Small machine builders and line integrators need a six-axis industrial robot arm that loads, assembles and packs parts inside cramped cells. Our buyer supplies these builders, who bolt the arm into machines of their own. It hangs as often as it stands, and it works close beside guards and other arms. Cables or hoses outside the arm snag and are the builders' main complaint, so none may hang there. After a power cut the arm must hold its load, and must still know its position.

The arm connects to an existing cabinet with 200 V servo amplifiers and a 24 V brake supply. We expect to sell 1,500 a year. It is a mid-priced product: cost matters, but after accuracy and ease of service. The maker builds machinery from castings and machined parts. Tooling has to pay for itself within two years, and nobody solders inside the arm on the assembly line.

| Item | Target or limit |
|---|---|
| Payload | 5 kg at the tool flange |
| Reach to wrist centre | 901 mm |
| Axis 1 | ±170°, 288°/s |
| Axis 2 | −100° to +130°, 240°/s |
| Axis 3 | −200° to +70°, 300°/s |
| Axis 4 | ±270°, 400°/s |
| Axis 5 | ±130°, 405°/s |
| Axis 6 | ±400°, 600°/s |
| Repeatability | 0.03 mm |
| Mass without packing | at most 60 kg |
| Width of the arm's body | at most 290 mm |
| Mounting | floor, wall or ceiling; four M12 on a 180 mm square |
| Tool face | ISO 9409-1-31.5-4-M5 |
| Services at the forearm | ten signals of 0.5 A, Ethernet, four air lines at 5 bar |
| Surroundings | IP40, up to 45 °C |
| Shipping | folded and secured on a pallet of at most 600 × 950 mm |

# The design

**What the load asks of each joint**

The reach splits into a lower arm of 448 mm and a forearm of 451 mm, set 42 mm above axis 3: 448 + √(451² + 42²) = 901 mm. The flange lies 82 mm beyond the wrist centre.

The worst static case is a wall mounting with the arm stretched level. The payload alone puts 49 N × 0.983 m = 48 N m on axis 1. With the links I estimate 147 N m. Axis 2 sees about the same on a floor, and axis 3 about 60 N m.

Repeatability rules out ordinary planetary gearboxes. Play of 3 arc minutes at 983 mm is 0.86 mm. I use strain wave reducers, whose own crossed roller bearings carry the links.

**Where the motors and cables go**

| Question | Chosen | Rejected, and why |
|---|---|---|
| Axis 1 | Motor beside a hollow reducer | A motor on the axis blocks the middle, where the cables turn least |
| Axes 2 and 3 | Motor, adapter and reducer in line on the joint | Beside its reducer, axis 2's 108 mm motor would lie across a waist only about 96 mm wide inside |
| Elbow support | One cheek carries it; the other side is a bolted cable housing | The elbow with its drive is 163 mm wide and can't enter a closed fork of 127 mm |
| Axis 5 | Motor in the forearm, with a belt | In line, reducer and motor would reach 26 + 18 + 80 = 124 mm from the centreline, against 57.5 mm |
| Hoses at axis 4 | A coil on a drum behind the hollow shaft | Straight through, they would twist 270° each way within a short length |

The in-line drive of axis 2 is 33 + 14 + 10 + 108 = 165 mm long and fits inside the body's 258 mm.

**Six drives against the required speeds**

| Axis | Motor | Total ratio | Motor speed, rpm | Joint torque, rated / peak, N m |
|---|---|---|---|---|
| 1 | 750 W | 100 | 4,800 | 153 / 395 |
| 2 | 750 W | 120 | 4,800 | 178 / 459 |
| 3 | 400 W | 100 | 5,000 | 87 / 204 |
| 4 | 100 W | 80 | 5,333 | 16 / 34 |
| 5 | 100 W | 80 | 5,400 | 15 / 29 |
| 6 | 50 W | 50 | 5,000 | 5.4 / 16 |

All stay under the motors' 6,000 rpm. At 70% efficiency, and up to its rated 3,000 rpm, every motor covers its joint's rating. Axis 3 is the closest: 1.27 × 100 × 0.7 = 89 N m. Axis 5 holds 5 kg out to 15 / 49 = 0.31 m from its centre, less the wrist's own weight.

Axis 1 adds a spur pair of 40 and 50 teeth before its 80:1 reducer. The pair runs in a closed oil case with seals, so the arm can hang in any position. Axis 4 gets its extra 40:25 from a belt. Every motor has a brake and a multi-turn encoder. A 3.6 V battery keeps the turn counters alive.

**Stopping a moving arm**

With an estimated inertia of 11.16 kg m², axis 1 at full speed carries ½ × 11.16 × 5.03² = 141 J. A soft 18 mm steel pin under a polyurethane cap is meant to take the blow, and is then replaced. A 16 mm pin in a round 27 mm well would bend 11 mm at an estimated 11 kN, and absorb only 121 J. The well is therefore 31 mm long in the direction of the blow, which lets the 18 mm pin bend 13 mm at 11 × (18/16)³ = 15.7 kN: 204 J, against the blow's 141 J and up to 395 × 0.013 / 0.13 = 40 J from a motor that still pushes. The spinning drive adds an estimated ½ × 6 × 5.03² = 76 J, so the pin falls short, with 204 of 257 J. It must become 20 mm thick, in a well 33 mm long: 21.5 kN × 13 mm = 279 J. Lug and boss then need checking at 21.5 kN.

Axes 2 and 3 are stopped inside their joints. Each has a steel sector on the reducer's flange with a bonded buffer at both ends. The buffers of axis 2 hold 11.8 cm³ each and take 97 J, or 8.2 J/cm³. The motor's push, up to 459 × 0.13 = 60 J, and its rotor's energy come on top, so the buffers of axes 2 and 3 must be enlarged. Axis 4 turns more than once, so a key on its shaft carries a loose stop ring along before that ring meets a fixed lug.

**Getting services through six joints**

The main harness passes a 30 mm bore in axis 1, crosses axes 2 and 3 on the cable side, and ends in the elbow. Coiled flexible circuits carry power and signals across axes 4 and 5. The four hoses and Ethernet pass the hollow shaft of axis 4. Their coil winds or unwinds by three quarters of a turn. Harnesses are soldered on the bench, and nothing is soldered in the arm.

**Materials and processes at 1,500 a year**

| Pieces | Material | Process, and what it asks |
|---|---|---|
| Base, swing, lower arm, elbow, forearm and tilt housings | Aluminium A356 | Sand cast round cores; 2 mm stock on machined faces |
| Cable housings, extender, gear case | Aluminium A356 | Gravity die cast; open, drafted hollows |
| Seven covers | PC-ABS V0 | Injection moulded; 2 to 2.5 mm walls, screw pockets at the edge |
| Swing cable cover | Aluminium A380 | Die cast, as it holds the transport bracket |
| Connector plate, hatch, swing top cover, tilt lid | Aluminium 5052 | Laser cut |
| Motor plates, stop sectors, brackets | Steel S235 | Laser cut, bent where needed, zinc plated |
| Spur gears | Steel 16MnCr5 | Hobbed and case hardened |
| Axis 4 shaft and its adapter | Steel C45 | Turned and milled |
| Tool flange | Stainless steel 303 | Turned and drilled |
| Curved buffers; pin cap | TPU | Milled; turned |

The large housings are hollow and wider inside than their openings, which suits sand cores. The simpler trays draw straight off a metal die. Bought parts include motors, reducers, seals, belts, circuit cassettes, sockets and fasteners.

**Building and servicing it**

The drives of axes 2 and 3 are built on the bench and screwed into their links. The lower arm slides sideways into the swing's cheek, and the elbow into the lower arm's. The cable housings then close the other side. Forearm, wrist and tool flange follow, then the hoses and covers.

The battery and encoder board sit behind a rear hatch. The buffers of axes 2 and 3 are changed through windows under the drive covers. Both belts are tightened by sliding a motor plate. For shipping, a steel bracket ties the tool flange to the swing, and the foot is bolted to the pallet.

**Check against the brief**

| Target | Verdict |
|---|---|
| Payload | To be tested; axis 1 on a wall uses an estimated 147 of 153 N m before the fork root is thickened, and the fork needs a fatigue test |
| Reach | Met, 901 mm |
| Ranges | Met elsewhere, but missed over the rear sockets, where the cell's limits must keep the arm off their plugs; the sockets must move out of its sweep, to a place still to be worked out |
| Speeds | Within the motors' 6,000 rpm, at 5,400; their torque above 3,000 rpm must still be worked out |
| Repeatability | To be tested; the spur teeth's 0.08 mm play alone gives 0.08 / 37.5 / 80 × 983 = 0.026 mm; gear case bores 0.08 mm astray add 2 × 0.08 × tan 20° = 0.058 mm of play, for 0.045 mm in all, a miss until the pinion is split and sprung |
| Mass | Met, 54 of 60 kg; 66 kg with an estimated 12 kg of packing |
| Width | Met, about 258 of 290 mm |
| Mounting and tool face | Met: four 13.5 mm holes on a 180 mm square; four M5 on 31.5 mm |
| Services, none outside | Met: ten lines, Ethernet and four hoses, all inside |
| Holding and position without power | Met, by battery and brakes: 2.4 × 100 = 240 N m against axis 1's 147 |
| Existing cabinet | 200 V motors and 24 V brakes fit; the buyer must confirm 4 A per amplifier, 1.8 A for the brakes and RS-485 |
| IP40, 45 °C | To be tested |
| Pallet | Met, 515 × 825 of 600 × 950 mm |
| Price and tooling payback | Not costed; no tool is ordered until quotes show it |

**What could still break or overrun**

These weak spots remain:

- The single cheek allows sideways assembly, but its fork root reaches an estimated 53 MPa against an endurance of about 60. It needs a fatigue test. The root must first be thickened inward, as elbow and rear box pass close outside it, to bring it to about 30 MPa, a factor of two. Each kilogram added there costs axis 1 on a wall 9.81 × 0.28 = 2.7 N m of the 6 N m it has left.
- Over the rear box, an overrun of axis 2 lands on the casting at about 131.5°, before its buffer has fully given. The box must slope down toward the rear, once its sockets have moved, and the arm's hollow must deepen over the stop pin, until the arm clears both to the end of the enlarged buffer's travel, which is 138° at its present size. The fork root can't be cut back for this.
- Axis 5 has no buffer; its housing lands on the forearm at about 132°. The forearm needs buffers there, still to be sized; the gap is only 2 mm, so motor 5 must move back to make room for them. Axis 6 has only the controller's limit.
- The circuit cassettes are built to order, and their maker must confirm the 500 V rating of the motor phases.

None of the changes still called for is in the model that follows. Its release waits for the fork root, rear box, sockets, spur pinion, stop pin and the buffers of axes 2, 3 and 5, and for the check of axis 1's stop lug and boss.

design.py (build123d, millimetres) builds the pieces and their assembly, and ends with product, the parts list, where each made piece names the folder of its shop programs. Its other words: bodies: what moves as one, the first standing still; joins: how the copies of a body hold; joints: a tree, each at 0 in the pose drawn; after: joints that move first; loose: taken away before the rest moves; stops: copies that meet at the end of a range; couples: gears, screws, belts and cables; followers: pushed along until they touch; order: each copy with the way it comes from, and how far; show: about six seconds of the product at work; stands: false if it is held, hung or bolted down; mounted: what a wall, door or bench holds; pushed: stays until it is moved on; in_place: wound, tied or threaded where it sits; yearly: how many are made in a year; spec: the ratings, loads, sizes and flows of such a product; drives: what moves each axis; tools: tool points with their payload; unit: two parts of one bought reducer or screw; harnesses: wires and cables with their ends, holds and runs, cut to length; tolerances: datums, sizes and fits that matter, by piece. Part 1 of 5:

FILE: design.py
"""Six-axis industrial robot arm, 5 kg at 901 mm, folded on its pallet for transport.

In each link's own frame X runs along axes 2, 3 and 5, -Y points forward and Z up.
The drives lie on the +X side, the bolted cable housings on the -X side.
An outline is a list of circles (u, v, radius) with a taut band round them, anticlockwise; a negative radius is a hollow.
"""
import functools
import math
from typing import NamedTuple

from build123d import *


# ---------------------------------------------------------------- axes
SHOULDER, LOWER_ARM, ELBOW_OFFSET, FOREARM, WRIST = 399, 448, 42, 451, 82
POSE = {1: 0, 2: -10, 3: 65, 4: 0, 5: 35, 6: 0}  # transport pose
RANGE = {1: (-170, 170), 2: (-100, 130), 3: (-200, 70), 4: (-270, 270), 5: (-130, 130), 6: (-400, 400)}
SPEED = {1: 288, 2: 240, 3: 300, 4: 400, 5: 405, 6: 600}

# ---------------------------------------------------------------- shop sizes
DRAFT = math.tan(math.radians(1.1))
STOCK, CORE_R = 2, 2.5  # on machined faces of castings, and in their inside corners
COVER_WALL, COVER_SEAT, COVER_POCKET, COVER_EDGE = 2.5, 3, 3.6, 4.6  # wall, plastic under a head, pocket radius, screw to edge
LEAD_IN, SPOT_FACE, SEAT_POSITION, SEAL_POSITION = 0.5, 1.5, 0.08, 0.1
SHEET = 2
GROMMET_L, GROMMET_SEAT, GROMMET_PROUD = 7.5, 2, 1
PITCH = {2.5: 0.45, 3: 0.5, 4: 0.7, 5: 0.8, 6: 1, 8: 1.25, 12: 1.75, 16: 2}
CLEAR = {2.5: 2.9, 3: 3.4, 4: 4.5, 5: 5.5, 6: 6.6, 8: 9, 12: 13.5}
HEAD = {2.5: 4.5, 3: 5.5, 4: 7, 5: 8.5, 6: 10, 8: 13, 12: 18}  # ISO 4762
HEX_KEY = {2.5: 2, 3: 2.5, 4: 3, 5: 4, 6: 5, 8: 6, 12: 10}
DOWEL_D, DOWEL_L = 4, 12
NOTCH, ZERO_ANGLE = 4, {1: 234, 2: 90, 3: 17}  # a notch in each link of a joint: the two line up at its zero
LOCKED, BUTTON = ", thread lock", " button"
BUTTON_HEAD = (7.6, 2.2, 2.5)  # ISO 7380 M4: diameter, height, key


def polar(r, angle, at=(0, 0)):
    return at[0] + r * math.cos(math.radians(angle)), at[1] + r * math.sin(math.radians(angle))


def ring(d, count, start=0, at=(0, 0)):
    return [polar(d / 2, start + 360 * k / count, at) for k in range(count)]


def both(*points):
    """The points and their mirror images in u."""
    return [(s * u, v) for u, v in points for s in (1, -1)]


def over_under(*points):
    """The points and their mirror images in v."""
    return [(u, s * v) for u, v in points for s in (1, -1)]


def disc(d, u=0, v=0):
    return [(u, v, d / 2)]


def rect(u0, u1, v0, v1, r):
    return [(u0 + r, v0 + r, r), (u1 - r, v0 + r, r), (u1 - r, v1 - r, r), (u0 + r, v1 - r, r)]


def rounded(*corners):
    """The outline of a polygon whose corners (u, v, radius) are rounded."""
    circles = []
    for k, (u, v, r) in enumerate(corners):
        back, on = ((Vector(corners[i % len(corners)][:2]) - Vector(u, v)).normalized() for i in (k - 1, k + 1))
        turn = on.cross(back).Z
        centre = Vector(u, v) + (back + on) * (r / abs(turn))
        circles.append((centre.X, centre.Y, math.copysign(r, turn)))
    return circles


def tangent(a, b):
    """The direction, in degrees, of the band's outward normal between two circles."""
    return math.degrees(math.atan2(b[1] - a[1], b[0] - a[0]) - math.acos(round((a[2] - b[2]) / math.dist(a[:2], b[:2]), 12)))


def inset(outline, by):
    return [(u, v, r - by) for u, v, r in outline]


def lugged(r, tip, start, end, back, corner):
    """A round recess into which a lug stands, in to the radius of its tip. Its flanks lie parallel to the radii at two angles, and so far back from them."""
    def beside(angle, side, radius, size):
        return *polar(radius - size, angle + side * math.degrees(math.asin((size - back) / (radius - size)))), size

    return [(0, 0, r), beside(start, -1, r, corner), beside(start, -1, tip, -LEAD_IN), (0, 0, tip), beside(end, 1, tip, -LEAD_IN), beside(end, 1, r, corner)]


def arc_slot(inner, outer, start, end, corner):
    """The part of a ring between two angles, with rounded corners."""
    def beside(angle, side, radius):
        return *polar(radius, angle + side * math.degrees(math.asin(corner / radius))), corner

    return [(0, 0, outer), beside(end, -1, outer - corner), beside(end, -1, inner + corner), (0, 0, -inner), beside(start, 1, inner + corner), beside(start, 1, outer - corner)]


# ---------------------------------------------------------------- drives
class Reducer(NamedTuple):
    """A strain wave unit with its crossed roller bearing. The flange's rear face is z = 0, the output looks up."""
    size: int
    ratio: int
    od: float
    flange: float
    pcd: float
    screw: float
    body: float
    depth: float
    out_z: float
    out_d: float
    out_pcd: float
    out_screw: float
    rear_pcd: float = 0
    rear_screw: float = 0
    bore: float = 0
    race: float = 4  # where the output's ring begins
    sunk: float = 0  # how deep the flange is counterbored
    proud: float = 2  # how far the output stands out of the body
    angles: tuple = tuple(range(0, 360, 30))
    out_angles: tuple = tuple(range(0, 360, 30))
    rear_angles: tuple = (0, 90, 180, 270)

    @property
    def holes(self):
        return [polar(self.pcd / 2, a) for a in self.angles]

    @property
    def out_holes(self):
        return [polar(self.out_pcd / 2, a) for a in self.out_angles]

    @property
    def rear_holes(self):
        return [polar(self.rear_pcd / 2, a) for a in self.rear_angles]

    @property
    def out_depth(self):
        return (1.5 if self.bore or self.out_screw > 3 else 2) * self.out_screw

    @property
    def spline_d(self):
        return math.ceil(self.size * 2.54)


class Motor(NamedTuple):
    """An AC servo motor with brake and encoder. The flange's face is z = 0, the shaft looks up, the sockets to +X."""
    frame: float
    length: float
    flange: float
    pilot: float
    pcd: float
    screw: float
    shaft: float
    shaft_length: float
    key: float

    @property
    def holes(self):
        return ring(self.pcd, 4, 45)

    @property
    def key_top(self):
        return self.shaft / 2 + 0.4 * self.key

    @property
    def sockets(self):
        """The mouths of the power socket and the encoder socket."""
        return [(self.frame / 2 + 3, 0, -round(share * self.length)) for share in (0.48, 0.72)]


class Stop(NamedTuple):
    """A steel sector that turns with its link, in the reducer's frame. A polyurethane buffer is bonded to each end, and meets a cast lug."""
    inner: float
    outer: float
    height: float
    middle: float
    half: float
    buffer: float = 0  # degrees that a curved buffer spans
    pin: tuple = ()  # the hardened pin that takes the blow

    @property
    def ends(self):
        return self.middle - self.half, self.middle + self.half

    @property
    def track(self):
        return self.outer + 0.8


DIAGONALS = (45, 135, 225, 315)
# Units 1 and 4 are stock hollow units, unit 1 with its threads to order. The other units, and the motors' short bodies and shafts,
# are built to the robot maker's order; motor flanges are the usual 40, 60 and 80 frames. The hollow units' inputs and the motors' shafts
# have their own bearings and oil seals. The sizes are estimates
GEAR = {
    1: Reducer(32, 80, 147, 11, 132, 5, 115, 32.5, 25, 97, 72, 8, 100, 4, bore=36, rear_angles=(20, 160, 225, 315)),
    2: Reducer(32, 120, 147, 11, 132, 5, 115, 14, 33, 97, 72, 8, 100, 4, race=12, sunk=5.5),
    3: Reducer(25, 100, 115, 9, 102, 4, 90, 14, 26, 76, 57, 6, 78, 4, race=9, sunk=4.5),
    4: Reducer(17, 50, 84, 7, 74, 3, 64, 28.5, 20, 54, 40, 3, bore=19, rear_angles=()),
    5: Reducer(17, 80, 69, 4, 63, 3, 56, 3, 15, 48, 23, 4, proud=3, angles=tuple(range(0, 360, 45)), out_angles=tuple(range(0, 360, 45)), rear_angles=()),
    6: Reducer(14, 50, 64, 11, 58, 2.5, 52, 14, 13, 42, 31.5, 3, 46, 3, sunk=4, angles=(36, 72, 108, 144, 216, 252, 288, 324),
               out_angles=(-14, 14, 166, 194, 256, 284), rear_angles=DIAGONALS),
}
MOTOR_750, MOTOR_400 = Motor(80, 108, 8, 70, 90, 5, 19, 30, 6), Motor(60, 96, 6, 50, 70, 4, 14, 28, 5)
MOTOR_100, MOTOR_50 = Motor(40, 80, 5, 30, 46, 3, 8, 14, 3), Motor(40, 70, 5, 30, 46, 3, 8, 12, 3)
MOTOR = {1: MOTOR_750, 2: MOTOR_750, 3: MOTOR_400, 4: MOTOR_100, 5: MOTOR_100, 6: MOTOR_50}
PILOT = 1.5  # how deep an output sits in its link
OUTPUT_5_WEB, OUTPUT_5_PIN, OUTPUT_5_PIN_L, OUTPUT_5_PIN_SEAT = 3, (19.5, 0), 8, 5
# the pulley shaft of unit 5 runs in two sealed ball bearings, a 6800 in the rear wall and a 686 in the output: bore, outside, width, z
INPUT_BEARING = {"rear": (10, 19, 5, -2.2), "front": (6, 13, 5, 8.5)}
INPUT_END = {1: (54, 7, 48, 4), 4: (32, 7, 25.5, 3)}  # hollow inputs: diameter, stand-out, bolt circle, thread
INPUT_SHAFT, INPUT_THREAD = {1: 44, 4: 24}, 4.5
HUB_FLOOR, END_SCREW = 3, {2: 4, 3: 4, 6: 3}  # a wave generator is drawn onto its shaft's end
ADAPTER, ADAPTER_SPIGOT, ADAPTER_SEAT, O_RING, O_RING_GROOVE = 10, 5, 5.5, 1.5, (1.2, 2)
MODULE, PINION_TEETH, WHEEL_TEETH, BACKLASH, TOOTH_WIDTH = 1.5, 40, 50, 0.04, 12
PINION_HUB_D, PINION_HUB, WHEEL_HUB, WHEEL_RECESS = 36, 10, 9, 2
MOTOR_1_Y = MODULE * (PINION_TEETH + WHEEL_TEETH) / 2
BELT_PITCH, BELT_WIDTH, PULLEY_WIDTH, PULLEY_GAP = 3, 6, 9, 0.6
BELT = {4: (60, 40, 25), 5: (83, 24, 24)}  # teeth of belt, reducer pulley, motor pulley
CENTRES = {4: 40.6, 5: 88.5}
MOTOR_PLATE, SLOT = 3, 3
# The buffers of axes 2 and 3, of 75 Shore D, take 97 and 32 J at 8 J/cm3. They give a quarter of their length, 7.5 and 4 degrees, before the joint's castings meet.
STOP = {2: Stop(58.5, 75, 20, 75, 21.5, 31, (8, 24)), 3: Stop(46, 65, 14, 165, 21.5, 15, (6, 20)), 4: Stop(34, 46, 18, 270, 15)}
BUFFER_CORNER, BUFFER_SWELL, TRACK_CORNER, RING_BUFFER = 3, 6, 4.1, (11, 12, 14)  # the last: radial width, length, height
OVERTRAVEL, LUG_GAP = {2: 0.5, 3: 0.5, 4: 5}, 1  # degrees from the end of the range to the buffer; room between a lug and what passes it
STOP_WINDOW = 90  # under each drive cover: sector and buffers are seen and changed through it, with axis 2 at 15 and axis 3 at -75 degrees
# axis 4 turns more than once: the shaft's key takes a loose ring along, whose sector then meets the lug
RING_Z, RING_R, RING_TRAVEL, RING_PLAY = 59, 32, 135, 0.3
SHAFT_KEY, SHAFT_KEY_Z, SHAFT_KEY_SEAT = (8, 7, 32), 39, 4  # DIN 6885 A
TUBE_FLANGE, TUBE_FLANGE_D, TUBE_PLAY = 1.5, {1: 48, 4: 32}, 0.03
TUBE_GRIP, TUBE_4_GAP = {1: 0.1, 4: 0.025}, 0.3  # each tube is pressed in up to its flange; that of tube 4 stays clear of the shaft adapter
SEAL = {1: (180, 200, 10), 2: (140, 155, 8), 3: (110, 125, 8), 4: (55, 68, 8), 5: (40, 50, 5)}  # shaft, bore, width
SLEEVE_WALL, SLEEVE_GRIP, SLEEVE_L = 0.3, 0.08, {1: 10, 2: 10, 3: 10, 4: 10, 5: 6}  # each lip runs on a hard sleeve, pressed onto the cast collar

# ---------------------------------------------------------------- pallet
PALLET_W, PALLET_L, DECK, BLOCK, BLOCK_H, RUNNER = 515, 825, 18, 96, 83, 21
PALLET_H = RUNNER + BLOCK_H + DECK
BLOCK_X, BLOCK_Y = (PALLET_W - BLOCK) / 2, [k * (PALLET_L - BLOCK) / 2 for k in (-1, 0, 1)]
BLOCK_SCREWS = ring(36, 3, at=(10, 0))
WOOD_SCREW = (4, 50)

# ---------------------------------------------------------------- base: z from the foot's underside
FOOT, FOOT_H, FOOT_SEAT, FOOT_BOLTS = 210, 16, 13.5, both((90, 90), (90, -90))
WASHER_D, WASHER_T, DECK_WASHER_D, DECK_WASHER_T = 20, 2, 37, 3  # ISO 7092 on the foot, ISO 7093 on the plywood
FOOT_PINS = both((90, -55))
BASE_R, BASE_H, BASE_WALL, FOOT_BLEND = 116, 222, 9, 7
BASE_FLANK = [(104, 0), (111, 105), (112, 160), (BASE_R, 192)]  # radius, height
BOX_W, BOX_Y, BOX_H = 138, 162, 207
SEAT_1, BASE_CEILING = 197, 181
BOTTOM_COVER, BOTTOM_RECESS = [(0, 0, 96), (32, 119, 16), (-32, 119, 16)], 6
BOTTOM_SCREWS = both((46, -79), (88, 24), (36, 128))
PANEL, PANEL_T = rect(-66, 66, 6, 202, 8), 4
PANEL_SCREWS = both((60, 13), (60, 104), (60, 195))
POWER_SOCKET, SIGNAL_SOCKET, USER_SOCKET, NETWORK_SOCKET, BRAKE_BUTTON = (26, 144), (26, 56), (-40, 95), (-40, 56), (-30, 156)
BASE_AIR = [(x, 180) for x in (-36, -12, 12, 36)]
MAIN_SOCKET_D, MAIN_SOCKET_FLANGE, MAIN_SOCKET_PCD, SOCKET_TAIL = 36, 46, 52, 12
POWER_CONTACTS, POWER_KEYS = ring(25, 18) + ring(17, 12) + ring(9, 6) + [(0, 0)], (90,)
SIGNAL_CONTACTS, SIGNAL_KEYS = ring(10, 6) + ring(21, 12) + [(0, 0)], (45, 135, 270)  # neither plug goes into the other's socket
PANEL_EARTH, SUPPRESSOR, SUPPRESSOR_LEADS = (26, 104), (-26, 126), (-14, 0, 9)
BUFFER_Y, BUFFER_D, BUFFER_H, BUFFER_TOP, BUFFER_CROWN, BUFFER_GRIP = 130, 25, 26, 234, 3, 0.3
STOP_PIN_D, STOP_PIN_GROOVE, STOP_WELL, STOP_BOSS_R, STOP_BOSS_Z, STOP_SCREW_Z = 18, 1, 193, 15, 163, 173
# The spur gears run in a closed bath of 60 cm3 of gear oil ISO VG 150, in any mounting. Its two plugs lie behind the connector plate.
CASE_Z, CASE_FLOOR, CASE_CEILING, CASE_SEAL, CASE_O_RING = 130, 146, 161, (40, 52, 7), 87
CASE = [(0, 0, 63), (32, 99, 12), (-32, 99, 12)]
OIL_PLUG, OIL_PLUGS = (8, 1), [(0, 156), (0, 137)]  # DIN 906; filler and level, drain
EARTH_SCREWS = both((48, -12))

# ---------------------------------------------------------------- swing: z from the foot's underside
RIM_Z, RIM_TOP, DOME_R, DOME_Z, SKIRT_Z, HUB_TOP = 223, 244, 56, 282, 211, 231
SWING_R, SWING_GAP, SWING_SEAM, SWING_HALF = 86, (-60, 58), (-92, 102), 129
LEDGE_Z, LUG_W, LUG_R, LUG_EDGE, LUG_ROOT = 236, 17, 134, 2, 4
LUG_SIDE = rounded((-LUG_R, RIM_Z - 20, 4), (-80, RIM_Z - 20, 4), (-80, 256, 4), (-119, 247, 10), (-LUG_R, 230, 5))
TOP_COVER_D, TOP_COVER_SCREWS = 102, ring(93, 4, 45)
SWING_TUNNEL = rect(-17, 17, 245, 270, 9)
SWING_HOUSING_SCREWS, SWING_HOUSING_PINS = both((28, 262), (49, 251)), both((38, 250))
SWING_HOUSING_FLOOR, SWING_HOUSING_FOOT = -69, 64
SWING_HOUSING_SEAT = rounded((-63, LEDGE_Z, 12), (63, LEDGE_Z, 12), (72.5, 300, 12), (-72.5, 300, 12))
SEAT_2, SEAT_2_WALL, SWING_EARTH = 56, 14, (46, 298)
# covers as contour lines: x, inset, lower edge, half width there, corner radius
SWING_DRIVE_COVER = [(SWING_SEAM[1], 2, 258, 55, 14), (110, 4.5, 259, 51, 18), (118, 7.5, 270, 48, 24), (124.5, 11, 295, 48, 36), (SWING_HALF - 1, 18, 308, 53, 47)]
SWING_CABLE_COVER = [(SWING_SEAM[0], 2, 235, 63, 14), (-105, 4.5, 235, 58, 18), (-115, 7.5, 238, 52, 22), (-122, 10.5, 256, 50, 28), (-126.5, 14, 285, 51, 37),
                     (-SWING_HALF, 18, 308, 53, 47)]

# ---------------------------------------------------------------- lower arm: z from axis 2
ARM_SIDE = [(0, 0, 78), (0, LOWER_ARM, 75), (-222, 170, -200)]  # flat back, hollow front
ARM_HALF, FORK_GAP, FORK_SEAM, ARM_WALL, ARM_EDGE = 55, 63, 98, 7, 8
FLARE_Z, FLARE_R, FLARE_SLOPE = 218, 30, 0.8
ARM_DISH, ARM_DISH_R = (0, -95, 202), 84  # clears the swing's lug and rim while a buffer of axis 2 gives
FORK_WALL, CHEEK_WALL = 11, 15  # the walls grow from the hub toward the cheek that carries the elbow
BOX_RELIEF_R, BOX_RELIEF_Z, BOX_RELIEF_EDGE = 185, 214, 12  # about axis 1: the fork's lip passes over the rear box at the end of axis 2
CHEEK_BOSS_D, CHEEK_BOSS_X, CHEEK_BOSS_Z = 120, 103, 425  # backs the web that holds reducer 3, under the drive cover
CROTCH = [(-80, 219, 8), (-20, 272, 10), (25, 289, 20), (100, 263, 22)]  # y, height and corner radius of the fork's floor
FORK_STUB, CHEEK_RELIEF = [(-100, 250), (0, 297), (100, 297)], 1  # top of the cable housing's seat; more room beside the cast cheek
HATCH, HATCH_Y = rect(-42, 42, 126, 260, 10), 74.5
HATCH_OPENING, HATCH_LIP, CABLE_BAY_Z = rect(-32, 32, 136, 250, 16), 4.5, (100, 222)  # the board's cables turn in a bay behind the hatch's lip
HATCH_SCREWS = both((37, 133), (37, 193), (37, 253))
ARM_WINDOW = rect(-8, 29, 258, 277, 9)
ARM_HOUSING_SCREWS, ARM_HOUSING_PINS, ARM_HOUSING_FLOOR = [(-17, 264), (38, 266), (52, 273)], [(-26, 260), (40, 279)], -72
BOARD_W, BOARD_H, BOARD_T, BOARD_Y, BOARD_Z = 60, 72, 1.6, 46, 184
BOARD_HOLES = both((26, 32), (26, -32))
BATTERY_Z, BATTERY_HOLES = 236, both((26, 0))
SEAT_3 = 64
# covers as contour lines: x, inset, lower edge, corner radius
FORK_COVER = [(FORK_SEAM, 2, 251, 12), (106, 6.5, 258, 18), (113, 12, 276, 28), (117, 17, 312, 42), (119, 23, 345, 56)]
VENT, VENT_X = (-30, 412), -120

# ---------------------------------------------------------------- elbow housing: from axis 3
ELBOW_R, ELBOW_HALF, NOSE_Y, ELBOW_WALL, BULKHEAD = 70, 61.5, -197, 6, 12
ELBOW_SIDE = [(0, 0, ELBOW_R), (22, 26, 70), (-75, -60, 180), (-240, 84, 12), (-240, 6, 12), (-76, -57.5, -25)]
SEAM_TILT, SEAM_Z = -8, 68  # the cover's seam falls toward the rear
ELBOW_PLAN = rounded((-55.5, -280, 12), (55.5, -280, 12), (ELBOW_HALF, -70, 300), (ELBOW_HALF, 42, 60), (26, 116, 12), (-26, 116, 12), (-ELBOW_HALF, 42, 60),
                     (-ELBOW_HALF, -70, 300))
ELBOW_COVER_FRONT, ELBOW_COVER_LEAN, ELBOW_COVER_EDGE, ELBOW_COVER_LIP, ELBOW_COVER_BEVEL = -208, 10, 8, 5, 28
ELBOW_COVER_SCREWS = both((51, -198), (54.5, -112), (55.5, -10), (43, 60))
LAMP_BOSS_D, LAMP_BOSS, LAMP_BOSS_H = 42, (-18, 14), 38
CASSETTE_WINDOW = rect(-51.5, -41.5, ELBOW_OFFSET - 31, ELBOW_OFFSET + 24, 3.5)
CASSETTE_4_SCREWS, CASSETTE_4_Z, CASSETTE_4_D = over_under((0, 46)), (38, 56), 84
MOTOR_4_SEAT, MOTOR_4_LEDGE, MOTOR_4_SLOTS = -150.5, 11, both((33, 36))  # the slots lie above the rear rim, from axis 4
FEED_RIB, FEED_RIBS = rect(-9.5, 9.5, -6, 6, 3), both((55, 34))  # from axis 4; they feed the ledges of motor 4 from the bulkhead as the casting freezes
HOSE_LEDGE, HOSE_LEDGE_Z = rect(38, 70, -26, 20, 4), (55, 62)  # carries the unions and the guide of the hose coil
GUIDE_HALF, GUIDE_TAB, GUIDE_Y, GUIDE_Z, GUIDE_FOOT, GUIDE_SCREWS = 50, 36, -31.5, (-12, 94), -4, [(44, -20), (44, -10)]  # on the sheet's middle
HOOD_Y, HOOD_Z, HOOD_TAB_Z, HOOD_SCREWS = -66, 97, 80, both((43, 85))  # likewise
GUIDE_WINDOW, COIL_TIE, BRANCH_TIE, TIE_HOLE, TIE_SPAN = rect(6, 31, 71, 89, 8), (0, -48), (-38, -48), 4, 13
DRUM_R, DRUM_NOSE_R, DRUM_L, DRUM_WINDOW = 18, 13, 112, (80, 94)
COIL_R, COIL_PITCH, COIL_TURNS = 27, 3, 2.5  # with axis 4 at zero
UNION_D, UNION_L, UNION_EAR, UNION_SCREW, HOSE_D = 8, 24, 6, (44, 12), 4

# ---------------------------------------------------------------- extender: y from axis 3, z from axis 4
EXTENDER_END, EXTENDER_FLOOR, EXTENDER_CREASE = -286, -275, -222
EXTENDER_REAR, EXTENDER_FRONT = rect(-57.5, 57.5, -56, 61, 9), rect(-55.5, 55.5, -54, 55, 9)
EXTENDER_SCREWS, EXTENDER_SEAT = both((45, 43), (45, -43)), -208
EXTENDER_PINS = [(37, 47), (-37, -47)]
BUMPER_Y, BUMPER_Z, BUMPER, BUMPER_SEAT, BUMPER_RIM, BUMPER_HOLES = -211, 59, (21, 16, 8), (50, 19), 1, both((15.5, 0))
SHAFT_D, SHAFT_BORE, SHAFT_FLANGE_D, SHAFT_FLANGE, SHAFT_SCREWS, SHAFT_GROOVE = 45, 24, 65, 7, both((14, 11), (14, -11)), (12, 17.5)
SHAFT_ADAPTER, SHAFT_SPIGOT, SHAFT_FLANGE_SCREWS = 8, 60, ring(53, 12)

# ---------------------------------------------------------------- forearm: from the wrist centre
WRIST_R, FOREARM_REAR, FOREARM_TOP, NECK_END, SHAFT_END, REAR_WALL, FRONT_WALL = 44, 163, 52, 176.7, 169, 158, 60
FOREARM_SIDE = [(0, 0, WRIST_R), (103, 60 - FOREARM_TOP, 60), *rect(0, FOREARM_REAR, -FOREARM_TOP, FOREARM_TOP, 10)[1:3], (103, FOREARM_TOP - 60, 60)]
WRIST_GAP, FOREARM_SEAM, BELT_FLOOR = 29, (-36, 48), 37
FOREARM_ROOM = rounded((65, -19.5, 6), (93, -42, 10), (157, -42, 8), (157, 42, 8), (93, 42, 10), (65, 19.5, 6))
BELT_ROOM = [(0, 0, 35.5), (116, -25, 11), (116, 25, 11)]
MOTOR_5_SLOTS = over_under((-14, 28), (20, 28))  # from the motor's axis
FOREARM_HOUSING_SCREWS, FOREARM_HOUSING_PINS = over_under((108, 46), (146, 46)), over_under((127, 46))
HOSE_BUSH = (10, 18)  # bore, outside
USER_PAD, USER_T = 50, 3
USER_FRAME = rounded((-28.5, 104, 2), (47, 104, 2), (47, 149, 2), (26, 149, 2), (26, 160, 2), (-19, 160, 2), (-19, 149, 2), (-28.5, 149, 2))
USER_PLATE = rect(-28.5, 46.5, 113, 143, 2)
USER_CORNERS, USER_MIDDLES = [(x, y) for x in (-25, 43) for y in (116.5, 139.5)], [(x, y) for x in (-3, 3, 26) for y in (116.5, 139.5)]
USER_TAB_SCREWS, USER_GROOVE = [(x, 155) for x in (1, 10.5, 20)], [(x, 108.5, 2) for x in (-19, 41)]
TOOL_SOCKET, TOOL_NETWORK, TOOL_AIR = (-14, 128), (-11, 152), [(x, y) for x in (8, 18) for y in (123, 133)]
ACCESS_D = 10
NOSE_GAP, NOSE_RELIEF, NOSE_RELIEF_R, NOSE_RELIEF_X = 2, (50, 70), 11, 16  # room for the tilt housing's nose at the ends of axis 5, and its stretch along the nose
WRIST_MARK_Y = 2
BELT_COVER = [(FOREARM_SEAM[1], 0), (53.5, 2), (57.5, 6.5)]  # x, inset
FOREARM_CABLE_COVER = [(FOREARM_SEAM[0], 0, 0), (-44, 0.8, 2), (-51, 2, 14), (-56, 5, 40)]  # x, inset, how far the tip falls back

# ---------------------------------------------------------------- tilt housing: from the wrist centre
TILT_HALF, TILT_NOSE, TILT_COLLAR_BORE, HUB_KEY = 28, -62, 32, 4
TILT_SIDE = [(0, 0, WRIST_R), (-20, 30, 12), (-34, 20, 8), (-34, -20, 8), (-20, -30, 12)]
TILT_COVER, TILT_COVER_Y, TILT_COVER_WALL, TILT_COVER_SCREWS = rect(-22, 22, -22, 19, 5), 34, 2, both((18, 1), (18, -16))
TILT_LID, TILT_LID_Z, TILT_LID_SCREWS = rect(-19, 19, -26, 8, 4), 40.5, both((15, 4), (15, -22))
TOOL_SPIGOT, TOOL_RECESS, TOOL_PCD, TOOL_PIN = 40, 20, 31.5, 5  # ISO 9409-1-31.5-4-M5
TOOL_THREADS, TOOL_PILOT = ring(TOOL_PCD, 4, 45), 16

# ---------------------------------------------------------------- panel fittings: thread, pitch, head diameter, head height, tail
USER_SOCKET_SIZE, NETWORK_SOCKET_SIZE, BUTTON_SIZE, AIR_PORT_SIZE = (16, 1, 25, 20, 12), (8, 1, 11, 10, 12), (16, 1, 18, 5, 20), (6, 1, 8, 5, 13)
INSERT_D, INSERT_L = 7, 8
AIR_BORE, AIR_BARB = 2, 3

# ---------------------------------------------------------------- brackets
TRANSPORT_T, TRANSPORT_W, TRANSPORT_X, TRANSPORT_R, TRANSPORT_STEP, TRANSPORT_ANGLE = 4, 36, -126, 4, 10, 35
TRANSPORT_GUSSET = (150, 115)
TRANSPORT_BOLTS, TRANSPORT_BOSS = [(17, 257), (-9, 257)], 14
BRACKET_W, BRACKET_FOOT, BRACKET_TONGUE, BRACKET_LIFT, BRACKET_HOLES = 24, 22, 50, 3, both((6, -15))
BRACKET_TIE, BRACKET_WAIST = -41, 12
BRIDGE_HOLES, SWING_BRIDGE, ARM_BRIDGE = both((22, 0)), (0, 298), (10, 322)


# ================================================================ sketches and features
AXES = {"X": Vector(1, 0, 0), "Y": Vector(0, 1, 0), "Z": Vector(0, 0, 1)}
CUT, KEEP = Mode.SUBTRACT, Mode.INTERSECT


def across(axis, level):
    """The sketch plane square to an axis: (u, v) is (y, z) for X, (x, z) for Y and (x, y) for Z."""
    return {"X": Plane.YZ.offset(level), "Y": Plane.XZ.offset(-level), "Z": Plane.XY.offset(level)}[axis]


def band(outline):
    """The face inside an outline."""
    if len(outline) == 1:
        u, v, r = outline[0]
        return Face(Wire.make_circle(r, Plane((u, v, 0))))
    normals = [tangent(a, b) for a, b in zip(outline, outline[1:] + outline[:1])]
    edges = []
    for k, (u, v, r) in enumerate(outline):
        start, end, after = normals[k - 1], normals[k], outline[(k + 1) % len(outline)]
        turn = (end - start) % 360 - (360 if r < 0 else 0)
        edges.append(Edge.make_three_point_arc(*(polar(r, start + turn * t, (u, v)) for t in (0, 0.5, 1))))
        line = polar(r, end, (u, v)), polar(after[2], end, after)
        if math.dist(*line) > 0.001:
            edges.append(Edge.make_line(*line))
    return Face(Wire(edges))


def pad(axis, outline, start, end, mode=Mode.ADD):
    """Extrudes an outline along an axis."""
    return extrude(across(axis, start) * band(outline), end - start, dir=AXES[axis], mode=mode)


def pins(axis, points, d, start, end, mode=Mode.ADD):
    """Extrudes a circle at each point."""
    return extrude([across(axis, start) * band(disc(d, *p)) for p in points], end - start, dir=AXES[axis], mode=mode)


def blend(axis, rows, mode=Mode.ADD, smooth=False):
    """Lofts through rows of (level, outline)."""
    return loft([across(axis, level) * band(outline) for level, outline in rows], ruled=not smooth, mode=mode)


def drafted(axis, outline, start, end, parting=0, mode=Mode.ADD, slope=DRAFT):
    """An outline from start to end that narrows with its distance from the parting."""
    levels = [start, parting, end] if min(start, end) < parting < max(start, end) else [start, end]
    return blend(axis, [(level, inset(outline, slope * abs(level - parting))) for level in levels], mode)


def spin(*corners, mode=Mode.ADD):
    """Revolves a polygon of (radius, z) or (radius, z, fillet) about Z."""
    face = Face(Wire.make_polygon([(c[0], 0, c[1]) for c in corners]))
    for r, z, radius in (c for c in corners if len(c) == 3):
        face = face.fillet_2d(radius, [face.vertices().sort_by_distance((r, 0, z))[0]])
    return revolve(face, Axis.Z, mode=mode)


def creases(part, where=lambda p: True, least=20):
    """The edges at which faces meet at an angle, and whose middle passes a test."""
    faces = {}
    for face in part.faces():
        for edge in face.edges():
            faces.setdefault(edge, []).append(face)
    return [e for e, f in faces.items() if len(f) == 2 and where(e @ 0.5) and f[0].normal_at(e @ 0.5).get_angle(f[1].normal_at(e @ 0.5)) > least]


def on_rim(outline, points, edge=COVER_EDGE):
    """Moves each point to the nearest place at a distance inside an outline."""
    rim = band(inset(outline, edge)).outer_wire()
    return [(round(p.X, 1), round(p.Y, 1)) for p in (rim.closest_points(Vertex(*q, 0))[0] for q in points)]


def shifted(points, u=0, v=0):
    return [(p[0] + u, p[1] + v, *p[2:]) for p in points]


def sense(side):
    return 1 if side[0] == "+" else -1


class Pocket(NamedTuple):
    """A milled face, pocket or bore, cut from one side down to a floor. An island stays as a spigot; a fit has a lead-in; one behind a flange is cut from its edge."""
    name: str
    side: str
    outline: list
    top: float
    floor: float
    island: float = 0
    fit: bool = False
    facing: bool = False
    behind: bool = False
    tilt: float = 0

    def solids(self):
        axis, up, (u, v, r) = self.side[1], sense(self.side), self.outline[0]
        with BuildPart() as tool:
            pad(axis, self.outline, self.floor, self.top)
            if self.island:
                spigot = disc(self.island, u, v)
                blend(axis, [(self.floor, spigot), (self.top - up * LEAD_IN, spigot), (self.top, inset(spigot, LEAD_IN))], CUT)
            elif self.fit:
                blend(axis, [(self.top - up * LEAD_IN, self.outline), (self.top, inset(self.outline, -LEAD_IN))])
        return [Rot(self.tilt, 0, 0) * s for s in tool.solids()]


class Holes(NamedTuple):
    """Holes from one side: "drill", "flat" (a counterbore), "ream" or "tap". A tapped hole is drilled three pitches deeper."""
    name: str
    side: str
    points: list
    d: float
    top: float
    depth: float
    kind: str = "drill"
    tilt: float = 0
    fine: float = 0

    @property
    def pitch(self):
        return self.fine or PITCH.get(self.d)

    @property
    def drill(self):
        return round(20 * (self.d - {"tap": self.pitch, "ream": 0.2}.get(self.kind, 0))) / 20

    @property
    def drill_depth(self):
        return self.depth + (3 * self.pitch if self.kind == "tap" else 0.55 if self.kind == "ream" else 0)

    def solids(self):
        r, core = self.d / 2, self.drill / 2
        point = 0 if self.kind == "flat" else core * math.tan(math.radians(20))
        with BuildPart() as tool:
            spin((0, 0), (r, 0), (r, -self.depth), *([(core, -self.depth), (core, -self.drill_depth)] if core < r else []), (0, -self.drill_depth - point))
        return [Rot(self.tilt, 0, 0) * place * tool.solid() for place in facing(self.side, self.points, self.top)]


def face_off(name, side, level, outline, tilt=0):
    return Pocket(name, side, outline, level + sense(side) * 20, level, facing=True, tilt=tilt)


def zero_mark(side, start, end, top, floor):
    return Pocket("zero mark", side, [(*p, NOTCH / 2) for p in (start, end)], top, floor)


def radial_mark(axis, side, radii, top, floor, v=0):
    return zero_mark(side, *(polar(r, ZERO_ANGLE[axis], (0, v)) for r in radii), top, floor)


def dowel_seats(side, points, top, depth=DOWEL_L / 2 + 1):
    """A reamed hole for one dowel, and for the other a slot that points to it."""
    (u, v), other = points
    toward = math.degrees(math.atan2(v - other[1], u - other[0]))
    return [Holes("pin", side, [(u, v)], DOWEL_D, top, depth, "ream"),
            Pocket("pin slot", side, [(*polar(s * LEAD_IN, toward, other), DOWEL_D / 2 + 0.01) for s in (1, -1)], top, top - sense(side) * depth)]


def facing(side, points, level):
    """A place at each point of a plane, with its Z toward that side."""
    plane = across(side[1], level)
    return [Plane(plane.from_local_coords(p), plane.x_dir, AXES[side[1]] * sense(side)).location for p in points]


def machined(blank, room, cuts):
    """A blank less its hollow and all that is machined, one set-up after another."""
    with BuildPart() as piece:
        add(blank)
        if room:
            add(room, mode=CUT)
        for side in dict.fromkeys(cut.side for cut in cuts):
            add([solid for cut in cuts if cut.side == side for solid in cut.solids()], mode=CUT)
    return piece.part


# ================================================================ base
@functools.cache
def base_casting():
    with BuildPart() as foot:
        drafted("X", rect(-FOOT / 2 - 1, FOOT / 2 + 1, -4, FOOT_H + 1, 4), -FOOT / 2, FOOT / 2)
        pad("Z", rect(-FOOT / 2, FOOT / 2, -FOOT / 2 - 2, FOOT / 2 + 2, 14), -10, 30, KEEP)
    with BuildPart() as blends:  # from the barrel onto the foot's corners
        r = BASE_FLANK[0][0] + 1.5
        spin((r - 6, FOOT_SEAT), (r + 9, FOOT_SEAT), (r + 9, FOOT_H - 1.5), (r, FOOT_H + 1, FOOT_BLEND), (r - 0.5, FOOT_H + 10), (r - 6, FOOT_H + 10))
        pad("Z", rect(1 - FOOT / 2, FOOT / 2 - 1, 3 - FOOT / 2, FOOT / 2 - 3, 14), 0, 30, KEEP)
    with BuildPart() as box:
        drafted("X", rect(40, BOX_Y + 4, -4.5, BOX_H + 1, 6), -BOX_W / 2, BOX_W / 2)
        fillet(creases(box.part), 3)
    with BuildPart() as base:
        spin((0, -3), (BASE_FLANK[0][0], -1), *[(r, z, 150) for r, z in BASE_FLANK[1:]], (BASE_R, BASE_H + STOCK), (0, BASE_H + STOCK))
        add([box.part, foot.part])
        fillet(creases(base.part, lambda p: FOOT_H + 3 < p.Z < BASE_H and math.hypot(p.X, p.Y) < BASE_R + 2), 4)
        add(blends.part)
    return base.part


@functools.cache
def base_room():
    with BuildPart() as room:
        bore, recess = GEAR[1].body / 2 - STOCK, SEAL[1][0] / 2 + STOCK
        spin((0, FOOT_H), (BASE_FLANK[0][0] - BASE_WALL, FOOT_H, 4), (BASE_R - BASE_WALL - 2, BASE_CEILING, 10), (bore, BASE_CEILING),
             (bore, SEAT_1 + STOCK), (recess, SEAT_1 + STOCK), (recess, BASE_H + 10), (0, BASE_H + 10))
        pad("Z", inset(BOTTOM_COVER, 10), -12, FOOT_H + 5)
        pad("Y", rect(-BOX_W / 2 + 7, BOX_W / 2 - 7, FOOT_H + 1, BASE_CEILING - 3, 8), 60, BOX_Y - 12)
        pad("Y", rect(-54, 54, 20, 190, 8), 112, BOX_Y + 12)
        pad("Z", [(0, BUFFER_Y, STOP_BOSS_R), (-20, BASE_R + 1, 4), (20, BASE_R + 1, 4)], STOP_BOSS_Z, STOP_WELL, CUT)
        pad("Z", rect(-24, 24, BASE_R - 16, BASE_R + 5, 4), BASE_CEILING - 8, STOP_WELL, CUT)  # ties the stop pin's boss to the barrel
    return room.part


BASE_CUTS = [
    face_off("foot", "-Z", 0, rect(-110, 110, -110, BOX_Y + 10, 5)),
    Pocket("cover recess", "-Z", inset(BOTTOM_COVER, -0.5), 0, BOTTOM_RECESS),
    Holes("cover screws", "-Z", BOTTOM_SCREWS, 3, BOTTOM_RECESS, 12, "tap"),
    Holes("foot bolts", "-Z", FOOT_BOLTS, CLEAR[12], 0, FOOT_H + 2),
    Holes("locating pins", "-Z", FOOT_PINS, 6, 0, 8, "ream"),
    face_off("rim", "+Z", BASE_H, disc(2 * BASE_R + 6)),
    Pocket("seal seat", "+Z", disc(SEAL[1][1]), BASE_H, SKIRT_Z, fit=True),
    Pocket("reducer seat", "+Z", disc(SEAL[1][0] + 8), SKIRT_Z, SEAT_1),
    Pocket("reducer bore", "+Z", disc(GEAR[1].body), SEAT_1, BASE_CEILING - 1, fit=True),
    Holes("reducer screws", "+Z", GEAR[1].holes, 5, SEAT_1, 10, "tap"),
    Pocket("stop pin well", "+Z", [(x, BUFFER_Y, BUFFER_D / 2 + 1) for x in (-2, 2)], BOX_H + 6, STOP_WELL),  # longer the way the pin bends
    Holes("stop pin", "+Z", [(0, BUFFER_Y)], STOP_PIN_D, STOP_WELL, STOP_WELL - STOP_BOSS_Z + 1, "ream"),
    radial_mark(1, "+Z", (BASE_R, BASE_R + 4), BASE_H, BASE_H - 6),
    *[Pocket("washer seat", "-Z", disc(80, *p), FOOT_SEAT, FOOT_SEAT + 4, behind=True) for p in both((109, 109), (109, -109))],
    *[Pocket("panel seat", side, rect(-82, 82, BOX_Y, BOX_Y + 25, 11), top, BOX_H / 2 - sense(side)) for side, top in (("-Z", -1), ("+Z", BOX_H + 2))],
    Holes("panel screws", "+Y", PANEL_SCREWS, 4, BOX_Y, 7, "tap"),
    Holes("set screw", "+Y", [(0, STOP_SCREW_Z)], 5, BUFFER_Y + STOP_BOSS_R, 10, "tap"),
]


def make_base():
    return machined(base_casting(), base_room(), BASE_CUTS)


CASE_TOP, CASE_REAR, CASE_SEAL_Z = SEAT_1 - GEAR[1].depth, CASE[1][1] + CASE[1][2], CASE_FLOOR - CASE_SEAL[2]


@functools.cache
def gear_case_casting():
    """The pinion's chamber is cored from below, and has a cast roof."""
    with BuildPart() as chamber:
        drafted("Z", disc(MOTOR[1].pilot - 1.5 * STOCK, 0, MOTOR_1_Y), CASE_Z - 2, CASE_CEILING - 1.5, CASE_Z - 2, slope=2 * DRAFT)
        fillet(chamber.edges().group_by(Axis.Z)[-1], CORE_R)
        add(gear_case_room(), mode=CUT)
    with BuildPart() as case:
        drafted("Z", CASE, CASE_Z - 1, CASE_TOP + 4, CASE_TOP + 4, slope=2 * DRAFT)
        add(chamber.part, mode=CUT)
    return case.part


@functools.cache
def gear_case_room():
    with BuildPart() as room:
        drafted("Z", disc(MODULE * WHEEL_TEETH + 9), CASE_FLOOR, CASE_TOP + 5, CASE_TOP + 5, slope=2 * DRAFT)
        fillet(room.edges().group_by(Axis.Z)[0], 1.5)
        drafted("Z", disc(TUBE_1_D - 1.5 * STOCK), CASE_Z - 1, CASE_FLOOR + 1, CASE_FLOOR + 1, slope=2 * DRAFT)
    return room.part


TUBE_1_D = GEAR[1].bore - 2
CASE_BRACKET_SCREWS = shifted(BRACKET_HOLES, v=-TUBE_1_D / 2)

GEAR_CASE_CUTS = [
    face_off("motor face", "-Z", CASE_Z, rect(-70, 70, -70, 118, 5)),
    Holes("reducer screws", "-Z", GEAR[1].rear_holes, CLEAR[4], CASE_Z, CASE_TOP - CASE_Z + 0.5),
    Holes("screw heads", "-Z", GEAR[1].rear_holes, 8, CASE_Z, CASE_TOP - CASE_Z - 12, "flat"),
    Holes("bracket screws", "-Z", CASE_BRACKET_SCREWS, 3, CASE_Z, 5, "tap"),
    Holes("earth screws", "-Z", EARTH_SCREWS, 4, CASE_Z, 10, "tap"),
    Pocket("tube flange seat", "-Z", disc(TUBE_FLANGE_D[1] + 0.4), CASE_Z, CASE_Z + TUBE_FLANGE),
    Pocket("motor pilot", "-Z", disc(MOTOR[1].pilot, 0, MOTOR_1_Y), CASE_Z, CASE_CEILING),
    Pocket("motor O-ring seat", "-Z", disc(MOTOR[1].pilot + 2 * O_RING_GROOVE[1], 0, MOTOR_1_Y), CASE_Z, CASE_Z + O_RING_GROOVE[0]),
    face_off("rim", "+Z", CASE_TOP + 3, rect(-70, 70, -70, 118, 5)),
    Pocket("reducer pilot", "+Z", disc(GEAR[1].body), CASE_TOP + 3, CASE_TOP, fit=True),
    Pocket("reducer O-ring seat", "+Z", disc(CASE_O_RING + 2 * O_RING), CASE_TOP, CASE_TOP - O_RING_GROOVE[0]),
    Pocket("seal seat", "+Z", disc(CASE_SEAL[1]), CASE_FLOOR, CASE_SEAL_Z, fit=True),
    Pocket("hub clearance", "+Z", disc(CASE_SEAL[0] + 4), CASE_SEAL_Z, CASE_SEAL_Z - 2),
    Pocket("tube seat", "+Z", disc(TUBE_1_D), CASE_SEAL_Z - 2, CASE_Z - 0.5, fit=True),
    Holes("oil plugs", "+Y", OIL_PLUGS, OIL_PLUG[0], CASE_REAR, 12, "tap", fine=OIL_PLUG[1]),
    Holes("motor screws", "-Z", shifted(MOTOR[1].holes, v=MOTOR_1_Y), 5, CASE_Z, 9, "tap"),
]


def make_gear_case():
    return machined(gear_case_casting(), gear_case_room(), GEAR_CASE_CUTS)


# ================================================================ swing
def swing_cheek(by, bottom, half, r):
    return inset([(0, SHOULDER, SWING_R), (r - half, bottom + r, r), (half - r, bottom + r, r)], by)


def lug_flanks(axis):
    """The angles at which the buffers meet the cheek's lug, at the upper and the lower end of the range."""
    stop, (low, high) = STOP[axis], RANGE[axis]
    return stop.ends[1] + stop.buffer + high + OVERTRAVEL[axis], stop.ends[0] - stop.buffer + low - OVERTRAVEL[axis]


def stop_recess(axis, z):
    """The room in a cheek in which the stop sector runs, with the lug that its buffers meet."""
    return shifted(lugged(STOP[axis].track, GEAR[axis].body / 2 + LUG_GAP, *lug_flanks(axis), 0, TRACK_CORNER), v=z)


def stop_window(axis, wider=0, longer=0):
    half = STOP[axis].half + STOP[axis].buffer + 2 + longer
    return arc_slot(GEAR[axis].body / 2 - wider, STOP[axis].track + 0.4 + wider, STOP_WINDOW - half, STOP_WINDOW + half, TRACK_CORNER)


def drive_cheek_room(axis, seat, inner, z):
    gear, stop, (upper, lower) = GEAR[axis], STOP[axis], lug_flanks(axis)
    lug_top, floor = seat + gear.flange + LUG_GAP - STOCK, seat + gear.out_z - PILOT - STOCK
    pad("X", disc(2 * (stop.track - STOCK), 0, z), inner - 8, lug_top)
    pad("X", inset(stop_recess(axis, z), STOCK), lug_top, floor)
    for start in (upper - stop.buffer - 5, lower + 3):  # undercuts into which a buffer swells
        pad("X", shifted(arc_slot(stop.inner + 4, stop.track + BUFFER_SWELL, start, start + stop.buffer + 2, CORE_R), v=z), lug_top - STOCK, floor)


def drive_cheek_cuts(axis, seat, inner, outer, z):
    """The recess, stop lug, pilot and screw ring by which a cheek holds a reducer's output."""
    gear = GEAR[axis]
    face, lug_top = seat + gear.out_z, seat + gear.flange + LUG_GAP
    return [Pocket("reducer recess", "-X", disc(2 * STOP[axis].track + 0.4, 0, z), inner - 1, lug_top),
            Pocket("bearing recess", "-X", disc(gear.body, 0, z), lug_top, face - PILOT),
            Pocket("stop recess", "-X", stop_recess(axis, z), lug_top, face - PILOT),
            Pocket("output pilot", "-X", disc(gear.out_d, 0, z), face - PILOT, face, fit=True),
            Pocket("stop window", "+X", shifted(stop_window(axis), v=z), outer, face - PILOT - 0.5),
            Holes("output screws", "+X", shifted(gear.out_holes, v=z), CLEAR[gear.out_screw], outer, outer - face + 4)]


def drive_hub_cuts(axis, seat, side_face, collar_end):
    """The reducer's seat on one side of a hub, and the seal's collar on the other."""
    gear, collar = GEAR[axis], SEAL[axis][0]
    return [face_off("reducer seat", "+X", seat, disc(gear.od + 6)),
            Pocket("reducer bore", "+X", disc(gear.body), seat, seat - gear.depth - 4, fit=True),
            Holes("reducer screws", "+X", gear.holes, gear.screw, seat, 3.5 * gear.screw + 1, "tap"),
            face_off("collar end", "-X", collar_end, disc(collar + 12)),
            Pocket("seal collar", "-X", disc(collar + 26), collar_end, side_face, island=collar)]


SWING_DRIVE_RIM, SWING_CABLE_RIM = swing_cheek(*SWING_DRIVE_COVER[0][1:]), swing_cheek(*SWING_CABLE_COVER[0][1:])
SWING_DRIVE_SCREWS = on_rim(SWING_DRIVE_RIM, [(0, 483), *both((70, 445), (80, 360), (60, 284))])
SWING_CABLE_SCREWS = on_rim(SWING_CABLE_RIM, [(0, 483), *both((70, 445), (80, 360), (72, 268))])
COLLAR_2_END, COLLAR_3_END = SWING_HOUSING_FLOOR - 1, ARM_HOUSING_FLOOR - 1


@functools.cache
def swing_casting():
    with BuildPart() as cheek:
        blend("X", [(SWING_GAP[1], swing_cheek(0, 224, 86, 8)), (82, swing_cheek(1, 224, 74, 10)), (SWING_SEAM[1] + STOCK, swing_cheek(2, 224, 47, 12))], smooth=True)
        fillet(creases(cheek.part), 1.8)
    with BuildPart() as lug:
        drafted("X", LUG_SIDE, -LUG_W / 2, LUG_W / 2)  # striker of axis 1
        fillet(creases(lug.part), LUG_EDGE)
    with BuildPart() as swing:
        spin((0, RIM_Z - 40), (BASE_R, RIM_Z - 40), (BASE_R, RIM_TOP, 8), (DOME_R, DOME_Z, 12), (0, DOME_Z + 2))
        add(cheek.part)
        fillet(creases(swing.part, lambda p: RIM_Z + 2 < p.Z < DOME_Z + 2), 6)
        add(lug.part)
        fillet(creases(swing.part, lambda p: p.Y < -DOME_R and abs(p.X) < LUG_W and p.Z > RIM_Z - 30, 5), LUG_ROOT)
        split(bisect_by=across("Z", RIM_Z - STOCK))
        skirt = SEAL[1][0] / 2
        spin((0, BASE_H - 4), (skirt - 9, BASE_H - 4), (skirt - 8, SKIRT_Z - STOCK), (skirt + STOCK, SKIRT_Z - STOCK), (skirt + STOCK, RIM_Z), (0, RIM_Z))
        drafted("X", rect(-38, 38, 266, 306, 12), 70, 110, 110, CUT, 3 * DRAFT)
    return swing.part


@functools.cache
def swing_room():
    with BuildPart() as room:
        spin((0, HUB_TOP + STOCK), (BASE_R - 9, HUB_TOP + STOCK, 3), (BASE_R - 9, RIM_TOP - 4, 3), (DOME_R + 2, DOME_Z - 11), (0, DOME_Z - 11))
        pad("Z", rect(-46, 60, -120, 120, 5), HUB_TOP, DOME_Z, KEEP)
        pad("Z", disc(80), HUB_TOP + 5, DOME_Z)
        pad("Z", disc(TOP_COVER_D + 2), DOME_Z - SHEET, DOME_Z + 12)
        pad("Z", disc(48), SKIRT_Z - 8, HUB_TOP + 5)
        pad("X", SWING_TUNNEL, -122, -30)
        drive_cheek_room(2, SEAT_2, SWING_GAP[1], SHOULDER)
    return room.part


SWING_CUTS = [
    face_off("cover seat", "+X", SWING_SEAM[1], rect(-95, 95, 335, 492, 5)),
    Pocket("foot of the cover seat", "+X", rect(-90, 90, SWING_DRIVE_COVER[0][2], 350, 11), SWING_SEAM[1] + STOCK + 1, SWING_SEAM[1]),
    Holes("cover screws", "+X", SWING_DRIVE_SCREWS, 3, SWING_SEAM[1], 6, "tap"),
    *drive_cheek_cuts(2, SEAT_2, SWING_GAP[1], SWING_SEAM[1], SHOULDER),
    Holes("screw seats", "+X", shifted(GEAR[2].out_holes, v=SHOULDER), HEAD[GEAR[2].out_screw] + 1, SWING_SEAM[1], SPOT_FACE, "flat"),
    radial_mark(2, "-X", (SWING_R, SWING_R + 4), SWING_GAP[1] - 1, SWING_GAP[1] + 6, SHOULDER),
    Pocket("cable housing seat", "-X", SWING_HOUSING_SEAT, -BASE_R - 1, SWING_GAP[0]),
    Holes("cable housing screws", "-X", SWING_HOUSING_SCREWS, 4, SWING_GAP[0], 9, "tap"),
    Holes("cable housing pins", "-X", SWING_HOUSING_PINS, DOWEL_D, SWING_GAP[0], DOWEL_L / 2, "ream"),
    Pocket("skirt end", "-Z", disc(SEAL[1][0] + 20), SKIRT_Z - 7, SKIRT_Z),
    Pocket("seal skirt", "-Z", disc(2 * BASE_R + 3), SKIRT_Z, RIM_Z, island=SEAL[1][0]),
    Pocket("hub face", "-Z", disc(GEAR[1].od + 5), SKIRT_Z, BASE_H - PILOT),
    Pocket("calibration seat", "-Z", [(*polar(BASE_R + 2, ZERO_ANGLE[1] + a), 4.1) for a in (-2, 2)], RIM_Z - 3, RIM_Z + 12),
    radial_mark(1, "-Z", (BASE_R - 1.5, BASE_R + 4), RIM_Z - 3, RIM_Z + 12),
    Pocket("output pilot", "-Z", disc(GEAR[1].out_d), BASE_H - PILOT, BASE_H, fit=True),
    Holes("output screws", "-Z", GEAR[1].out_holes, CLEAR[GEAR[1].out_screw], BASE_H, 11),
    Holes("screw seats", "+Z", GEAR[1].out_holes, HEAD[GEAR[1].out_screw] + 1, DOME_Z - SHEET, DOME_Z - SHEET - HUB_TOP, "flat"),
    Holes("top cover screws", "+Z", TOP_COVER_SCREWS, 3, DOME_Z - SHEET, 11, "tap"),
]


def make_swing():
    return machined(swing_casting(), swing_room(), SWING_CUTS)


def tray_room(outline, seam, floor, bosses, hub, bore, inner):
    """The open side of a cable housing, less its screw bosses, with the cored seal bore."""
    with BuildPart() as room:
        drafted("X", outline, seam - STOCK - 1, floor, seam - STOCK - 1, slope=2 * DRAFT)
        fillet(room.edges().group_by(Axis.X)[-1], CORE_R)
        for p in bosses:
            drafted("X", disc(11, *p), seam - STOCK - 2, floor + 1, floor + 1, CUT, 2 * DRAFT)
        drafted("X", disc(bore, 0, hub), floor - 1, inner + STOCK, floor - 1, slope=2 * DRAFT)
    return room.part


def tray_cuts(axis, outline, inner, seam, floor, hub, window, screws, dowels, tapped):
    whole = inset(outline, -40)
    return [face_off("cover seat", "-X", seam, whole),
            Holes("cover and bridge screws", "-X", tapped, 3, seam, 7, "tap"),
            Holes("screw seats", "-X", screws, 9, floor - 12, 13, "flat"),
            face_off("inner face", "+X", inner, whole),
            Pocket("seal seat", "+X", disc(SEAL[axis][1], 0, hub), inner, inner - SEAL[axis][2], fit=True),
            Pocket("collar clearance", "+X", disc(SEAL[axis][0] + 4, 0, hub), inner - SEAL[axis][2], floor - 3),
            Pocket("grommet seat", "+X", inset(window, -GROMMET_SEAT), inner, inner - GROMMET_L),
            Pocket("cable window", "+X", inset(window, -GROMMET_SEAT / 2), inner - GROMMET_L, floor - 1),
            Holes("screws", "+X", screws, CLEAR[4], inner, 10),
            *dowel_seats("+X", dowels, inner)]


@functools.cache
def swing_cable_housing_casting():
    with BuildPart() as housing:
        blend("X", [(SWING_GAP[0] + STOCK, swing_cheek(0.5, LEDGE_Z, SWING_HOUSING_FOOT, 12)),
                    (SWING_SEAM[0] - STOCK, swing_cheek(2, 235.5, SWING_HOUSING_FOOT - 1, 14))])
    return housing.part


@functools.cache
def swing_cable_housing_room():
    bosses = SWING_CABLE_SCREWS + shifted(BRIDGE_HOLES, *SWING_BRIDGE) + [SWING_EARTH]
    return tray_room(inset(SWING_CABLE_RIM, 4.5), SWING_SEAM[0], SWING_HOUSING_FLOOR, bosses, SHOULDER, SEAL[2][0], SWING_GAP[0])


SWING_CABLE_HOUSING_CUTS = [*tray_cuts(2, SWING_CABLE_RIM, SWING_GAP[0], SWING_SEAM[0], SWING_HOUSING_FLOOR, SHOULDER, SWING_TUNNEL, SWING_HOUSING_SCREWS,
                                       SWING_HOUSING_PINS, SWING_CABLE_SCREWS + shifted(BRIDGE_HOLES, *SWING_BRIDGE)),
                            Holes("earth screw", "-X", [SWING_EARTH], 4, SWING_SEAM[0], 10, "tap")]


def make_swing_cable_housing():
    return machined(swing_cable_housing_casting(), swing_cable_housing_room(), SWING_CABLE_HOUSING_CUTS)


# ================================================================ lower arm
def fork_cheek(by, bottom, r):
    """The arm's side outline above a lower edge."""
    foot, top, hollow = ARM_SIDE
    corners = []
    for normal in (tangent(top, hollow), tangent(foot, top)):
        ny, nz = polar(1, normal)
        corners.append(((top[2] - r - nz * (bottom + r - LOWER_ARM)) / ny, bottom + r, r))
    return inset([top, *corners], by)


def arm_front():
    """The arm seen from the front: a waist that flares into the fork."""
    wide = 140
    right = [(ARM_HALF, -110, 12), (ARM_HALF, FLARE_Z, FLARE_R), (wide, FLARE_Z + FLARE_SLOPE * (wide - ARM_HALF), 12), (wide, 560, 12)]
    return rounded(*right, *[(-x, z, r) for x, z, r in right[::-1]])


def fork_gap(by=0):
    blend("Y", [(y, inset(rect(-FORK_GAP + 3, FORK_GAP + CHEEK_RELIEF, z, 600, r), -by)) for y, z, r in CROTCH], CUT, smooth=True)


def box_relief(by=0):
    """The room round the base's rear box, as the arm sweeps over it at the end of axis 2."""
    r, top = BOX_RELIEF_R + by, BOX_RELIEF_Z + by
    with BuildPart() as relief:
        spin((0, 0), (r, 0), (r, top, BOX_RELIEF_EDGE + by), (0, top))
    return Rot(-RANGE[2][1], 0, 0) * Pos(0, 0, -SHOULDER) * relief.part


@functools.cache
def arm_skin():
    with BuildPart() as skin:
        drafted("X", ARM_SIDE, -FORK_SEAM - 15, FORK_SEAM + 15)
        pad("Y", arm_front(), -100, 100, KEEP)
        fillet(creases(skin.part, lambda p: abs(p.X) < FORK_SEAM), ARM_EDGE)
    return skin.part


FORK_RIM = fork_cheek(*FORK_COVER[0][1:])
FORK_SCREWS = on_rim(FORK_RIM, [*both((70, 467), (70, 387)), (-50, 318), (70, 318), (14, 250)])
CHEEK_WINDOW = disc(50, 12, 332)
STOP_LID_SCREWS = [polar((STOP[3].inner + STOP[3].outer) / 2, STOP_WINDOW + s * 44) for s in (1, -1)]  # the lid shuts the joint's gap off from the arm's inside


@functools.cache
def lower_arm_casting():
    with BuildPart() as arm:
        add(arm_skin())
        pad("Y", rect(-FORK_GAP - STOCK, FORK_SEAM + STOCK, -120, 560, 1), -100, 100, KEEP)
        fork_gap()
        pad("X", rounded(*[(*p, 5) for p in (*FORK_STUB, (100, 600), (-100, 600))]), -100, 0, CUT)
        with Locations(ARM_DISH):
            Sphere(ARM_DISH_R, mode=CUT)
        add(box_relief(), mode=CUT)
        drafted("X", disc(CHEEK_BOSS_D + 2 * STOCK, 0, CHEEK_BOSS_Z), FORK_SEAM, CHEEK_BOSS_X + STOCK, FORK_SEAM)
        drafted("X", disc(GEAR[2].od + 1), ARM_HALF - 10, SEAT_2 + STOCK, ARM_HALF - 10)
        drafted("X", disc(SEAL[2][0] + 2 * STOCK + 1), -ARM_HALF + 10, COLLAR_2_END - STOCK, -ARM_HALF + 10)
    return arm.part
